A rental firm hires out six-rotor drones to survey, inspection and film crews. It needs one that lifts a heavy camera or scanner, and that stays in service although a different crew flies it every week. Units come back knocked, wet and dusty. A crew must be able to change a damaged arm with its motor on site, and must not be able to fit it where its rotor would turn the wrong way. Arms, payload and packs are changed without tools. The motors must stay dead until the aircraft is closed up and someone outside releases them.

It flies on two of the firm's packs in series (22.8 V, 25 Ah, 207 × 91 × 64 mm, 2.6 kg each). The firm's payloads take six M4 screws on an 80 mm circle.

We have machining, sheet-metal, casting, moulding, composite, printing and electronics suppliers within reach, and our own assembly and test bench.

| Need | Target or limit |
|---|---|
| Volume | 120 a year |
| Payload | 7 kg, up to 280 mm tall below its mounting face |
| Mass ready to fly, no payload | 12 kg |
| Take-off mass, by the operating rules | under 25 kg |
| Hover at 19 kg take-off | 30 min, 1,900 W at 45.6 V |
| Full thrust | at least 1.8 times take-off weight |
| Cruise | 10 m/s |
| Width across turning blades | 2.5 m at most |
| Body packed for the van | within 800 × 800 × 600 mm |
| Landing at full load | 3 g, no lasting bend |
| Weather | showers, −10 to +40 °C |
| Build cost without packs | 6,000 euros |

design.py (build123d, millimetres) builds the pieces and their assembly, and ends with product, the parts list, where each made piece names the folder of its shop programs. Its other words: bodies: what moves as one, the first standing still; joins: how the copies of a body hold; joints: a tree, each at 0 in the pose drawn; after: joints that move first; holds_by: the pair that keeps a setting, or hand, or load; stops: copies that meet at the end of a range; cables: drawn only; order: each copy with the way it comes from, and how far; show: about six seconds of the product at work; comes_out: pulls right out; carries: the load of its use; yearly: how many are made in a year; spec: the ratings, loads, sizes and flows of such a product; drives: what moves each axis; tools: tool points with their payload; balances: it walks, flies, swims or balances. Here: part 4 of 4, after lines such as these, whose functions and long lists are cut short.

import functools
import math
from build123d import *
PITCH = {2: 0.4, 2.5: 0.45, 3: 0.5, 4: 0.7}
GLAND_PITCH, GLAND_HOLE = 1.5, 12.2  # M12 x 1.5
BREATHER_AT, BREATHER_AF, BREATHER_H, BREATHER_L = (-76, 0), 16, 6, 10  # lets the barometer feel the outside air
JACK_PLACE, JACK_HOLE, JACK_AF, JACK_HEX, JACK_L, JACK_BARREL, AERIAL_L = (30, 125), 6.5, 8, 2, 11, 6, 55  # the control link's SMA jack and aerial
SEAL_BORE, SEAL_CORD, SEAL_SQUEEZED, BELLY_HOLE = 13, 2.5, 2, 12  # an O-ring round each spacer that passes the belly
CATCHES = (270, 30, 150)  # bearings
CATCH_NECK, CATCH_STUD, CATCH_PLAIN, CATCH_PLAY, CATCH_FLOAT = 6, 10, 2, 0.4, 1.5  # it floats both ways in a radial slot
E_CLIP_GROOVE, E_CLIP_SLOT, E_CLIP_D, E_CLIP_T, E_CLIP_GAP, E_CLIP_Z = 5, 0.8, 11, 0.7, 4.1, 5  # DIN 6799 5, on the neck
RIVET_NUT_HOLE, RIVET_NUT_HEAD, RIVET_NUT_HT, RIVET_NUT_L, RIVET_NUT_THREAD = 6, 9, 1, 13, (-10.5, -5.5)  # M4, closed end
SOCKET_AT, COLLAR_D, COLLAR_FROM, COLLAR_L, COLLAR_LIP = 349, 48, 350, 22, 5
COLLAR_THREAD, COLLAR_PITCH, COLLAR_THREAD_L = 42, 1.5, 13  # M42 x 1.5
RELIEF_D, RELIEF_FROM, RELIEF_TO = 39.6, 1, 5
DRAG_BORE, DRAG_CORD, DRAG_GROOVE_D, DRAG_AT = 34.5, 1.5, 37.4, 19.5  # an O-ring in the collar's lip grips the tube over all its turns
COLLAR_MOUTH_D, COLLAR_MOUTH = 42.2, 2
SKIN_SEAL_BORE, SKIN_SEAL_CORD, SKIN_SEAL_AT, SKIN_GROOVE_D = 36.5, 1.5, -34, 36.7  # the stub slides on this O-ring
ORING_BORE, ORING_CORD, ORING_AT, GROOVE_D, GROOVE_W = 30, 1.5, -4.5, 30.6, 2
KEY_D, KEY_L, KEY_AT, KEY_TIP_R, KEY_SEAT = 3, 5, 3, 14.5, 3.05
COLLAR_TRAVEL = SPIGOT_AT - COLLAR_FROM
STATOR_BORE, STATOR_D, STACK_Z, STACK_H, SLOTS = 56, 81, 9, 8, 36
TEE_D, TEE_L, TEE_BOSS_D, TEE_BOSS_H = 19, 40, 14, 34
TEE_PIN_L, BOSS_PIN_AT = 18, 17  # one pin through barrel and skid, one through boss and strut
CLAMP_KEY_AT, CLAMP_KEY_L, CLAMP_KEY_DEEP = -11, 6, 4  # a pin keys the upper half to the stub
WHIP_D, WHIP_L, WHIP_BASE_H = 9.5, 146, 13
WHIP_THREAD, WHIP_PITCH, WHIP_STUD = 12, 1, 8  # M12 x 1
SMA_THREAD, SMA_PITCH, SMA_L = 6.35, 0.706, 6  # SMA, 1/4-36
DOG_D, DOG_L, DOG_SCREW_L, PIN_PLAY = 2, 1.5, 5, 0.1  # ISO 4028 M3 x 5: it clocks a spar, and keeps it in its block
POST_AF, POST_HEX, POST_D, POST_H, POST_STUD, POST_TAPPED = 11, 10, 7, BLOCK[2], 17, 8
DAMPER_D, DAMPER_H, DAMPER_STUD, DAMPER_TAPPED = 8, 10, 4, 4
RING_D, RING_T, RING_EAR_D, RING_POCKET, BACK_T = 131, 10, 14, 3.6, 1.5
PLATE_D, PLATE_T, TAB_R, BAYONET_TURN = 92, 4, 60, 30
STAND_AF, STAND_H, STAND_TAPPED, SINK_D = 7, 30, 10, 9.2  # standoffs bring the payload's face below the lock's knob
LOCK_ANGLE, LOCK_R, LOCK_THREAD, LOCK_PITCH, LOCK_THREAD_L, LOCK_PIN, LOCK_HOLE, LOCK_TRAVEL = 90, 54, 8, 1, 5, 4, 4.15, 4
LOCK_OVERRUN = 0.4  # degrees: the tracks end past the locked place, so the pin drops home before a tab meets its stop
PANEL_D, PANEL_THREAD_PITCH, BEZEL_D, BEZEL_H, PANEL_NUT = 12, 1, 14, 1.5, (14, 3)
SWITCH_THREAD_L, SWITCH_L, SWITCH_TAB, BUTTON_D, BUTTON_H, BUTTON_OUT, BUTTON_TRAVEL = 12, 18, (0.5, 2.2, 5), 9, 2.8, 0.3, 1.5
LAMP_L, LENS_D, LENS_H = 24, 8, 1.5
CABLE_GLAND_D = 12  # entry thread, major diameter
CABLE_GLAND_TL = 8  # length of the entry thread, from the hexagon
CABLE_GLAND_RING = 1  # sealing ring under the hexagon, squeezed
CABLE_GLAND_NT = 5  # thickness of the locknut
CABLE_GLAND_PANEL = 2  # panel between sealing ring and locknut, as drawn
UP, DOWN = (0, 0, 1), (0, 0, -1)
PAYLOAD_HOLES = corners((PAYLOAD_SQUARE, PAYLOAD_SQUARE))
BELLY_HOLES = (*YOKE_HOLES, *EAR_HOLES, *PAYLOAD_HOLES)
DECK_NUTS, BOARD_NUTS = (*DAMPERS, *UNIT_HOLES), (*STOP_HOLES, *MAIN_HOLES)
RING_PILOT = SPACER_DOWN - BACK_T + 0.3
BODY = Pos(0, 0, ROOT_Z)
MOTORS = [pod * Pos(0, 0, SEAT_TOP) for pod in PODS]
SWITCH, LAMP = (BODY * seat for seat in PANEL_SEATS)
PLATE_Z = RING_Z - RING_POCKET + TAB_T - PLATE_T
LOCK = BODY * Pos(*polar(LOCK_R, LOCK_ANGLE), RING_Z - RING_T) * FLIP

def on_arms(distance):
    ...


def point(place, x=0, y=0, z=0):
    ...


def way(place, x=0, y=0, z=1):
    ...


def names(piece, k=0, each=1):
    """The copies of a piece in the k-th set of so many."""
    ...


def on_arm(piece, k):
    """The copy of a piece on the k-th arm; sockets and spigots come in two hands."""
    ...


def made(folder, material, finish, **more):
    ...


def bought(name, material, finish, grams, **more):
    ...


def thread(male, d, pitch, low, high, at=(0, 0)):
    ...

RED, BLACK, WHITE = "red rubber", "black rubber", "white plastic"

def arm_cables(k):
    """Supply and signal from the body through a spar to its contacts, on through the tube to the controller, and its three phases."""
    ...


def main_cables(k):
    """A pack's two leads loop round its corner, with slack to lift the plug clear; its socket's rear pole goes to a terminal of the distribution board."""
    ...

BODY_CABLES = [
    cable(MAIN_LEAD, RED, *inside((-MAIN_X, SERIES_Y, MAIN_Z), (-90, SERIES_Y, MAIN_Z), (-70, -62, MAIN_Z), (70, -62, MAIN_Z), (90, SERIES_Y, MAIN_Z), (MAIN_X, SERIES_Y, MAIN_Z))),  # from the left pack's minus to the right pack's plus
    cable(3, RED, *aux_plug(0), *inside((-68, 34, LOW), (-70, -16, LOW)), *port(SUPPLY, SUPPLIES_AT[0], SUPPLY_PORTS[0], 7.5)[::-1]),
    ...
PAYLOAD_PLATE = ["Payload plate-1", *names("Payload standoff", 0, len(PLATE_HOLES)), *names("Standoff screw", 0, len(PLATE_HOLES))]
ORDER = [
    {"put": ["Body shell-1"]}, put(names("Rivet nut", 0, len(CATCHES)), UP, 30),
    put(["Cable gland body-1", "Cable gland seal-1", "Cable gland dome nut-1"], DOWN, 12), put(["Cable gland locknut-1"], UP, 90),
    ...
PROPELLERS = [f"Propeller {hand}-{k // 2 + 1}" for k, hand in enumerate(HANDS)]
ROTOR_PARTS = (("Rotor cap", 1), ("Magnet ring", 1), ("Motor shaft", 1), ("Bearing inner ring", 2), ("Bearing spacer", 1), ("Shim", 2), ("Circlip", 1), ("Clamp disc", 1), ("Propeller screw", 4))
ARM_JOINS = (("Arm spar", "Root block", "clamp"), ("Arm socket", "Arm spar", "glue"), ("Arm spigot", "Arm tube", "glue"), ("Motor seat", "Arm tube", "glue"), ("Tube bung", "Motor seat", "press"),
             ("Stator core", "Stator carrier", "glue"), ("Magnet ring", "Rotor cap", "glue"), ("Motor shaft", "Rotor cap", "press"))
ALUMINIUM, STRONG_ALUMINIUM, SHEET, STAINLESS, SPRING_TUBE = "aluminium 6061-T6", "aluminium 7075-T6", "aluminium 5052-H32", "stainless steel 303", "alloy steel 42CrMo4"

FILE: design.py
RED_PAINT, RED_PLASTIC, BLACK_PAINT, BLACK_ANODISED, BLACK_PLASTIC, SILVER = "#d8141e paint", "#d8141e plastic", "black paint", "black anodised", "black plastic", "anodised aluminium"
MOTOR_KIT = "frameless brushless outrunner motor 8108, 115 KV, 36 slots, 42 poles, 48 V, 1.5 N m"
GLAND_UNIT = "cable gland M12 x 1.5, cable 3.5 to 7 mm, nylon, IP68"
LOCK_UNIT = "mini index plunger M8x1, pin 4, travel 4, thread 5 long"
BREATHER_UNIT = "open breather plug M12 x 1.5, bore 6, with splash cap, gauze, seal and locknut, nylon, IP54"
DATA_UNIT = "circular panel socket M12, A-coded, 8 poles, with leads, seal and locknut, IP67"
JACK_UNIT = "SMA bulkhead jack with coaxial lead, seal and nut"
SWITCH_UNIT = "panel push button 12 mm, latching, flush, 2 A, with seal and nut, IP67"
LAMP_UNIT = "panel indicator lamp 12 mm, two-colour LED, 5 V, with seal and nut, IP67"
BEZEL_NUT_THREAD = [thread(False, PANEL_D, PANEL_THREAD_PITCH, 0, PANEL_NUT[1])]
SOCKET_THREADS = [thread(True, COLLAR_THREAD, COLLAR_PITCH, RELIEF_TO, COLLAR_THREAD_L)]
PANEL_THREAD, PANEL_NUT_THREAD = [thread(True, CABLE_GLAND_D, GLAND_PITCH, -BREATHER_L, 0)], [thread(False, CABLE_GLAND_D, GLAND_PITCH, 0, CABLE_GLAND_NT)]

product = {
    "name": "Hexacopter drone",
    "yearly": 120,
    "pieces": {
        "Body shell": made("body_shell", "PP copolymer", RED_PLASTIC),  # an impact grade, as for the pods: it stays tough in frost
        "Canopy": made("canopy", "ABS", BLACK_PAINT),
        "Canopy frame": made("canopy_frame", SHEET, BLACK_ANODISED),
        "Canopy catch": made("canopy_catch", STAINLESS, "blackened steel", threads=[thread(True, 4, PITCH[4], -CATCH_STUD, -CATCH_PLAIN)]),
        "Canopy gasket": made("canopy_gasket", "foam", "black foam"),
        "Avionics deck": made("avionics_deck", ALUMINIUM, BLACK_ANODISED),
        "Centre board": made("centre_board", ALUMINIUM, BLACK_ANODISED),
        "Root block": made("root_block", STRONG_ALUMINIUM, BLACK_ANODISED),
        "Frame brace": made("frame_brace", ALUMINIUM, BLACK_ANODISED),
        "Arm spar": made("arm_spar", STRONG_ALUMINIUM, SILVER),
        "Deck spacer": made("deck_spacer", ALUMINIUM, "aluminium"),
        "Deck post": made("deck_post", STRONG_ALUMINIUM, "aluminium", threads=[thread(True, 4, PITCH[4], -POST_STUD, -3), thread(False, 4, PITCH[4], POST_H - POST_TAPPED, POST_H)]),
        "Battery pad": made("battery_pad", "foam", "black foam"),
        "Pack stop": made("pack_stop", ALUMINIUM, BLACK_ANODISED),
        "Stop pad": made("stop_pad", "foam", "black foam"),
        "Distribution board": made("distribution_board", "FR4", "green"),
        "Bayonet ring": made("bayonet_ring", ALUMINIUM, BLACK_ANODISED, threads=[thread(False, 4, PITCH[4], -RING_T, -RING_PILOT, at) for at in PAYLOAD_HOLES]),
        "Bayonet back": made("bayonet_back", SHEET, BLACK_ANODISED),
        "Payload plate": made("payload_plate", ALUMINIUM, BLACK_ANODISED),
        "Leg yoke": made("leg_yoke", STRONG_ALUMINIUM, BLACK_ANODISED),
        "Leg strut": made("leg_strut", SPRING_TUBE, BLACK_PAINT),
        "Skid tee": made("skid_tee", STRONG_ALUMINIUM, BLACK_ANODISED),
        "Skid": made("skid", STRONG_ALUMINIUM, BLACK_ANODISED),
        "Skid cap": made("skid_cap", "rubber EPDM", BLACK),
        "Mast clamp": made("mast_clamp", ALUMINIUM, SILVER),
        "Whip clamp": made("whip_clamp", ALUMINIUM, SILVER),
        "Mast": made("mast", ALUMINIUM, SILVER),
        "Arm socket": made("arm_socket", ALUMINIUM, BLACK_ANODISED, threads=SOCKET_THREADS),
        "Arm socket CCW": made("arm_socket_ccw", ALUMINIUM, BLACK_ANODISED, threads=SOCKET_THREADS),
        "Arm spigot": made("arm_spigot", ALUMINIUM, BLACK_ANODISED),
        "Arm spigot CCW": made("arm_spigot_ccw", ALUMINIUM, BLACK_ANODISED),
        "Collar": made("collar", ALUMINIUM, BLACK_ANODISED, threads=[thread(False, COLLAR_THREAD, COLLAR_PITCH, COLLAR_MOUTH, COLLAR_THREAD_L)]),
        "Arm tube": made("arm_tube", STRONG_ALUMINIUM, RED_PAINT),
        "Tube bung": made("tube_bung", "rubber EPDM", BLACK),
        "Motor pod": made("motor_pod", "PP copolymer", RED_PLASTIC),
        "Motor seat": made("motor_seat", STRONG_ALUMINIUM, BLACK_ANODISED),
        "Stator carrier": made("stator_carrier", ALUMINIUM, BLACK_ANODISED),
        "Rotor cap": made("rotor_cap", ALUMINIUM, BLACK_ANODISED),
        "Motor shaft": made("motor_shaft", STAINLESS, "stainless steel"),
        "Clamp disc": made("clamp_disc", ALUMINIUM, BLACK_ANODISED),
        "Stator core": bought(MOTOR_KIT, "laminated silicon steel", "steel", 85),
        "Stator windings": bought(MOTOR_KIT, "copper, varnished", "copper", 45),
        "Magnet ring": bought(MOTOR_KIT, "steel ring with neodymium magnets", "blackened steel", 46),
        "Speed controller": bought("brushless speed controller, field-oriented, with settable current and speed limits, potted, 12 cells, 60 A", "aluminium and epoxy", BLACK_PLASTIC, 38),
        "Propeller CW": bought("carbon propeller 28 x 8.4 inch, clockwise", "carbon fibre over foam", "#26282e plastic", 70),
        "Propeller CCW": bought("carbon propeller 28 x 8.4 inch, anticlockwise", "carbon fibre over foam", "#26282e plastic", 70),
        "Contact socket": bought("blind-mate flange connector socket, sealed, with leads, floating contacts, 2 x 40 A and 2 signal, 60 V", "nylon and plated brass", "yellow plastic", 8),
        "Contact plug": bought("blind-mate flange connector plug, sealed, with leads, 2 x 40 A and 2 signal, 60 V", "nylon and plated brass", "yellow plastic", 9),
        "Battery": bought("lithium polymer battery 6S 22.8 V 25 Ah 10C, with protection and thermistor", "lithium polymer cells", "#35507a plastic", 2600),
        "Battery strap": bought("hook-and-loop strap 20 x 600", "fabric", "black fabric", 9, flexible=True),
        "Main socket": bought("spark-proof polarised battery connector, panel half with shrouded pins, 2 x 150 A, 200 A for a minute", "nylon and plated brass", "yellow plastic", 18),
        "Main plug": bought("spark-proof polarised battery connector, cable half with sunk sleeves, 2 x 150 A, 200 A for a minute", "nylon and plated brass", "yellow plastic", 16),
        "Payload plug": bought("XT90 cable plug, 2 x 40 A", "nylon and plated brass", "#d9912a plastic", 8),
        "Flight controller": bought("flight controller, cased, 3 inertial units and barometer, 5 V 3 W", "aluminium case", "dark grey paint", 75),
        "Radio": bought("data and video radio with fan, cased, 12 to 60 V 8 W", "aluminium case", BLACK_PAINT, 80),
        "Signal hub": bought("signal hub for six speed controllers, with interlock for safety switch and canopy sensor, lamp output and buzzer, cased, 5 V 0.5 W", "ABS case", BLACK_PLASTIC, 25),
        "Canopy sensor": bought("Hall switch 6 x 14 x 5, for either pole, on at 5 mT, sealed, with lead, 5 V", "PBT", BLACK_PLASTIC, 1),
        "Canopy magnet": bought("neodymium disc magnet 5 x 2, N42, nickel-plated", "neodymium magnet", "steel", 0.3),
        "Payload converter": bought("DC converter 60 V to 12 V 8 A, current-limited, cased", "aluminium case", BLACK_PAINT, 45),
        "Avionics supply": bought("DC converter 60 V to 5 V 3 A, cased", "aluminium case", BLACK_PAINT, 22),
        "Receiver": bought("control receiver 2.4 GHz with aerial socket, cased, 5 V 0.5 W", "ABS case", BLACK_PLASTIC, 14),
        "Antenna head": bought("satellite receiver and compass head for a 13 mm mast, 5 V 1 W", "ASA case", "#d5d8de paint", 90),
        "Whip base": bought("antenna base M12x1 with SMA socket", "aluminium and plated brass", "aluminium", 12,
                            threads=[thread(True, WHIP_THREAD, WHIP_PITCH, -WHIP_STUD, 0), thread(True, SMA_THREAD, SMA_PITCH, WHIP_BASE_H, WHIP_BASE_H + SMA_L)]),
        "Whip": bought("whip antenna with SMA plug, 146 long", "TPE over brass", BLACK_PLASTIC, 14, threads=[thread(False, SMA_THREAD, SMA_PITCH, 0, SMA_L + 1)]),
        "Control aerial": bought("stub antenna 2.4 GHz with SMA plug, 55 long", "TPE over brass", BLACK_PLASTIC, 6, threads=[thread(False, SMA_THREAD, SMA_PITCH, 0, SMA_L + 1)]),
        "Aerial jack": bought(JACK_UNIT, "plated brass", "gold", 4, threads=[thread(True, SMA_THREAD, SMA_PITCH, -JACK_L, 0)]),
        "Aerial jack nut": bought(JACK_UNIT, "plated brass", "gold", 0.4, threads=[thread(False, SMA_THREAD, SMA_PITCH, 0, JACK_HEX)]),
        "Damper": bought("silicone gel mount 8 x 10 M3, stud and tapped hole, Shore 00-30, 0.13 N/mm in shear, 0.45 in compression", "steel ends bonded to a gel", BLACK, 1.5,
                         threads=[thread(False, 3, PITCH[3], DAMPER_H - DAMPER_TAPPED, DAMPER_H), thread(True, 3, PITCH[3], -DAMPER_STUD, 0)]),
        "Lock body": bought(LOCK_UNIT, "stainless steel", "stainless steel", 4, threads=[thread(True, LOCK_THREAD, LOCK_PITCH, -LOCK_THREAD_L, 0)]),
        "Lock pin": bought(LOCK_UNIT, "stainless steel pin with a PA6 knob", BLACK_PLASTIC, 3),
        "Payload standoff": bought("hexagon standoff M4 x 30, female-female, 7 across flats, aluminium", "aluminium", BLACK_ANODISED, 2.9,
                                   threads=[thread(False, 4, PITCH[4], z, z + STAND_TAPPED) for z in (0, STAND_H - STAND_TAPPED)]),
        "Rivet nut": bought("blind rivet nut M4, closed end, flat head, sheet 0.5-3, stainless steel", "stainless steel", "stainless steel", 1.9, threads=[thread(False, 4, PITCH[4], *RIVET_NUT_THREAD)]),
        "Cable gland body": bought(GLAND_UNIT, "pa6", BLACK_PLASTIC, 2, threads=[thread(True, CABLE_GLAND_D, GLAND_PITCH, CABLE_GLAND_RING, CABLE_GLAND_RING - CABLE_GLAND_TL)]),
        "Cable gland seal": bought(GLAND_UNIT, "rubber", BLACK, 0.6),
        "Cable gland dome nut": bought(GLAND_UNIT, "pa6", BLACK_PLASTIC, 1.3),
        "Cable gland locknut": bought(GLAND_UNIT, "pa6", BLACK_PLASTIC, 1, threads=[thread(False, CABLE_GLAND_D, GLAND_PITCH, -CABLE_GLAND_PANEL, -CABLE_GLAND_PANEL - CABLE_GLAND_NT)]),
        # The sealing rings of switch, lamp, vent, data socket, aerial jack and contact blocks lie in grooves under their flanges, and are not drawn
        "Safety switch": bought(SWITCH_UNIT, "stainless steel and PBT", "stainless steel", 7, threads=[thread(True, PANEL_D, PANEL_THREAD_PITCH, -SWITCH_THREAD_L, 0)]),
        "Safety button": bought(SWITCH_UNIT, "stainless steel", "stainless steel", 1),
        "Safety switch nut": bought(SWITCH_UNIT, "plated brass", "stainless steel", 1.4, threads=BEZEL_NUT_THREAD),
        "Status lamp": bought(LAMP_UNIT, "PC", WHITE, 5, threads=[thread(True, PANEL_D, PANEL_THREAD_PITCH, -LAMP_L, 0)]),
        "Status lamp nut": bought(LAMP_UNIT, "plated brass", "stainless steel", 1.4, threads=BEZEL_NUT_THREAD),
        "Breather": bought(BREATHER_UNIT, "pa6", BLACK_PLASTIC, 2, threads=PANEL_THREAD),
        "Breather nut": bought(BREATHER_UNIT, "pa6", BLACK_PLASTIC, 1, threads=PANEL_NUT_THREAD),
        "Data socket": bought(DATA_UNIT, "pa6 and plated brass", BLACK_PLASTIC, 8, threads=PANEL_THREAD),
        "Data socket nut": bought(DATA_UNIT, "pa6", BLACK_PLASTIC, 1, threads=PANEL_NUT_THREAD),
        "Wire seal": bought("split wire seal for a 9.5 mm hole and a 3 mm lead", "silicone rubber", BLACK, 0.6),
        "Circlip": bought("shaft circlip DIN 471 12 x 1, groove 11.5 x 1.1", "spring steel", "blackened spring steel", 0.5, flexible=True),
        "Spar screw": bought("dog-point set screw ISO 4028 M3 x 5", "stainless steel", "stainless steel", 0.2, threads=[thread(True, 3, PITCH[3], 0, DOG_SCREW_L - DOG_L)]),
        "Shim": bought("shim ring 12 x 15 x 1", "stainless steel", "stainless steel", 0.5),
        "Bearing spacer": bought("ground bearing spacer 12 x 15 x 7", "aluminium", "aluminium", 1.2),
        "Bearing inner ring": {"bought": "BEARING 6801"},
        "Bearing outer ring": {"bought": "BEARING 6801"},

        "Nose seal": {"bought": f"ORING {ORING_BORE}x{ORING_CORD}"},
        "Drag ring": {"bought": f"ORING {DRAG_BORE}x{DRAG_CORD}"},
        "Stub seal": {"bought": f"ORING {SKIN_SEAL_BORE}x{SKIN_SEAL_CORD}"},
        "Belly seal": {"bought": f"ORING {SEAL_BORE}x{SEAL_CORD}"},
        **{name: {"bought": f"ISO2338 {KEY_D}x{length}"} for name, length in (("Key pin", KEY_L), ("Clamp pin", CLAMP_KEY_L), ("Tee pin", TEE_PIN_L), ("Strut pin", TEE_BOSS_D))},
        "Circuit standoff": {"bought": "STANDOFF M3x8"},
        "Strut nut": {"bought": "ISO10511 M3"},
        "Catch clip": {"bought": f"DIN6799 {E_CLIP_GROOVE}", "finish": "blackened steel"},
        **{name: {"bought": "CLINCH M3"} for name in ("Deck nut", "Board nut")},
        # Every screw without a lock nut, the posts' studs and the whip's base are set in thread locker, which is not drawn
        **{name: {"bought": f"ISO10642 {size}", "finish": "stainless steel"} for name, size in (("Standoff screw", "M4x10"), ("Contact screw", "M2x5"))},
        **{name: {"bought": f"ISO7380 {size}", "finish": "blackened steel"} for name, size in (
            ("Socket screw", "M2.5x4"), ("Tube screw", "M3x6"), ("Pod screw", "M3x6"), ("Strut bolt", "M3x20"), ("Yoke screw", "M4x30"), ("Ear screw", "M4x25"))},
        **{name: {"bought": f"ISO7380 {size}", "finish": "stainless steel"} for name, size in (
            ("Unit screw", "M3x8"), ("Block screw", "M3x8"), ("Pinch screw", "M3x25"), ("Stop screw", "M3x6"), ("Controller screw", "M3x12"), ("Circuit screw", "M3x6"),
            ("Clamp screw", "M3x12"), ("Mast screw", "M3x12"), ("Head screw", "M3x6"), ("Propeller screw", "M3x16"), ("Motor screw", "M4x8"), ("Board screw", "M4x8"))},
    },
    "bodies": {
        "frame": ["Body shell-1"],
        **{f"rotor {k + 1}": [PROPELLERS[k], *(name for piece, each in ROTOR_PARTS for name in names(piece, k, each))] for k in range(6)},
        **{f"collar {k + 1}": names("Collar", k) + names("Drag ring", k) for k in range(6)},
        "payload plate": PAYLOAD_PLATE,
        "lock pin": ["Lock pin-1"],
        "safety button": ["Safety button-1"],
    },
    "joins": [
        *([on_arm(a, k), on_arm(b, k), how] for k in range(6) for a, b, how in ARM_JOINS),
        *([pin, on_arm("Arm socket", k), "glue"] for k in range(6) for pin in names("Key pin", k, 2)),
        *([name, "Avionics deck-1", "glue"] for name in names("Deck spacer", 0, len(BELLY_HOLES))),
        *([nut, "Avionics deck-1", "press"] for nut in names("Deck nut", 0, len(DECK_NUTS)) + names("Circuit standoff", 0, 4)),
        *([nut, "Centre board-1", "press"] for nut in names("Board nut", 0, len(BOARD_NUTS))),
        *([nut, "Body shell-1", "crimp"] for nut in names("Rivet nut", 0, len(CATCHES))),
        *([ring, f"{seat}-{k + 1}", "press"] for k in range(6) for piece, seat in (("Bearing outer ring", "Stator carrier"), ("Bearing inner ring", "Motor shaft"))
          for ring in names(piece, k, 2)),  # transition fits, held by shoulders, spacer, shims and the circlip
        *([name, "Canopy frame-1", "glue"] for name in ("Canopy-1", "Canopy gasket-1", "Canopy magnet-1")),
        ["Canopy sensor-1", "Body shell-1", "glue"],  # with an acrylic made for polypropylene
        *([name, "Centre board-1", "glue"] for name in names("Battery pad", 0, 2)),
        *([f"Stop pad-{k}", f"Pack stop-{k}", "glue"] for k in (1, 2)),
        *([strap, pack, "tie"] for strap in names("Battery strap", 0, 2) for pack in names("Battery", 0, 2)),
        *([f"Main plug-{k}", f"Main socket-{k}", "press"] for k in (1, 2)),  # sprung contacts that a hand pulls apart
        *([name, "Body shell-1", "press"] for name in names("Wire seal", 0, 2)),
        *([name, "Body shell-1", "clamp"] for name in ("Mast clamp-1", "Whip clamp-1")),
        ["Clamp pin-1", "Mast clamp-1", "glue"],
        *([f"Skid tee-{k + 1}", other, "glue"] for k in range(4) for other in (f"Leg strut-{k + 1}", f"Skid-{k // 2 + 1}", f"Tee pin-{k + 1}", f"Strut pin-{k + 1}")),
        *([f"Skid cap-{k + 1}", f"Skid-{k // 2 + 1}", "press"] for k in range(4)),
    ],
    "joints": [
        *({"name": f"rotor {k + 1}", "type": "hinge", "on": "frame", "moves": f"rotor {k + 1}", "at": point(MOTORS[k], z=STACK_Z), "axis": (DOWN, UP)[k % 2]} for k in range(6)),
        *({"name": f"collar {k + 1}", "type": "screw", "on": "frame", "moves": f"collar {k + 1}", "at": point(at), "axis": way(at), "pitch": COLLAR_PITCH,
           "range": [0, 360 * COLLAR_TRAVEL / COLLAR_PITCH], "comes_out": True, "holds_by": [f"Drag ring-{k + 1}", f"Arm tube-{k + 1}"]} for k, at in enumerate(on_arms(COLLAR_FROM))),
        {"name": "payload lock", "type": "slide", "on": "frame", "moves": "lock pin", "at": point(LOCK), "axis": DOWN, "range": [0, LOCK_TRAVEL], "holds_by": ["Lock pin-1", "Lock body-1"]},
        {"name": "safety switch", "type": "slide", "on": "frame", "moves": "safety button", "at": point(SWITCH), "axis": way(SWITCH, z=-1), "range": [0, BUTTON_TRAVEL], "holds_by": ["Safety button-1", "Safety switch-1"]},
        # At the end of its turn the plate comes down out of the ring, with the payload on it
        {"name": "payload turn", "type": "hinge", "on": "frame", "moves": "payload plate", "at": point(BODY, z=PLATE_Z), "axis": UP, "range": [-LOCK_OVERRUN, BAYONET_TURN],
         "after": {"payload lock": LOCK_TRAVEL}, "holds_by": ["Lock pin-1", "Payload plate-1"]},
    ],
    "stops": [{"joint": "payload turn", "at": at, "between": ["Payload plate-1", "Bayonet ring-1"]} for at in (-LOCK_OVERRUN, BAYONET_TURN)],
    # 115 rpm/V gives 0.083 N m/A: 18 A all day. The speed controllers are set to stop at 30 A and 3,800 rpm, which takes 41 V and gives 69 N with this propeller.
    "drives": [{"joint": f"rotor {k + 1}", "by": [f"Stator core-{k + 1}", f"Magnet ring-{k + 1}"], "rated": 1.5, "peak": 2.5, "speed": 22800, "brake": False} for k in range(6)],
    "tools": [{"on": "Payload plate-1", "at": point(BODY, z=PLATE_Z - STAND_H), "payload_kg": 7}],
    "balances": True,
    # Rails
    #   45.6 V, 49 A in hover at 21 kg and 184 A at the limit: two packs (250 A) in series -> spark-proof plugs (the isolator) -> 8 AWG with ring lugs -> 250 A terminals -> the board's shunts, read to 215 A.
    #   45.6 V, 27 A at the limit for each arm, 30 A on packs run down to 42 V: 40 A blade fuse -> XT60 plug -> 14 AWG pair -> 40 A coupling contacts -> bullet plugs -> 60 A speed controller -> three phase leads -> motor.
    #   5 V, 3 A, twice: 2 A fuses -> two avionics supplies -> flight controller, which feeds hub, status lamp, canopy sensor, receiver, antenna head and the board's sense plug.
    #   45.6 V, 0.2 A: 2 A fuse -> radio with its fan.
    #   12 V, 8 A: 4 A fuse -> payload converter -> the payload lead, and nothing else.
    # Signals
    #   Flight controller -> hub -> twisted pair -> coupling contacts -> each speed controller. The motors have no brake and no encoder.
    #   Antenna head (satellites, compass), receiver, radio and the board's current and voltage sense -> flight controller.
    #   Radio -> coax -> whip; receiver -> coax -> control aerial under the belly; the payload's data socket -> radio (video) and flight controller (gimbal, trigger).
    #   Hub -> status lamp beside the switch: green while the packs are in and the switch is off, red once it is on; the hub's buzzer sounds before the motors start.
    #   Canopy sensor -> hub: with the motors stopped, an open canopy holds them dead until a fresh press with it shut; while they turn, the hub ignores the sensor.
    # Where a lead passes a bare metal hole (spar's mouth, motor seat, mast) it wears a shrink sleeve with a 0.3 mm wall, which is not drawn
    "cables": [*(c for k in range(2) for c in main_cables(k)), *(c for k in range(6) for c in arm_cables(k)), *BODY_CABLES],
    "order": ORDER,
    "show": [{"move": {f"rotor {k + 1}": turns * 360 for k in range(6)}, "seconds": seconds, "steady": True} for turns, seconds in ((1, 1.5), (4, 1.5), (12, 3))],
    "carries": [{"on": ["Payload plate-1"], "newtons": 69}],
    "spec": {
        "grams": 12000,
        "volts": 45.6, "watts": 1900, "run_hours": 0.5,  # hovering at 19 kg; at 21 kg it takes 2,200 W, for 26 minutes
        "loads": [{"on": "Rotor cap-1", "newtons": 69, "way": UP},  # full thrust, twice a rotor's share of 21.1 kg; the six arms are alike
                  {"on": "Skid-1", "newtons": 310, "way": UP}],  # one skid's share of a 3 g landing at 21.1 kg
    },
}
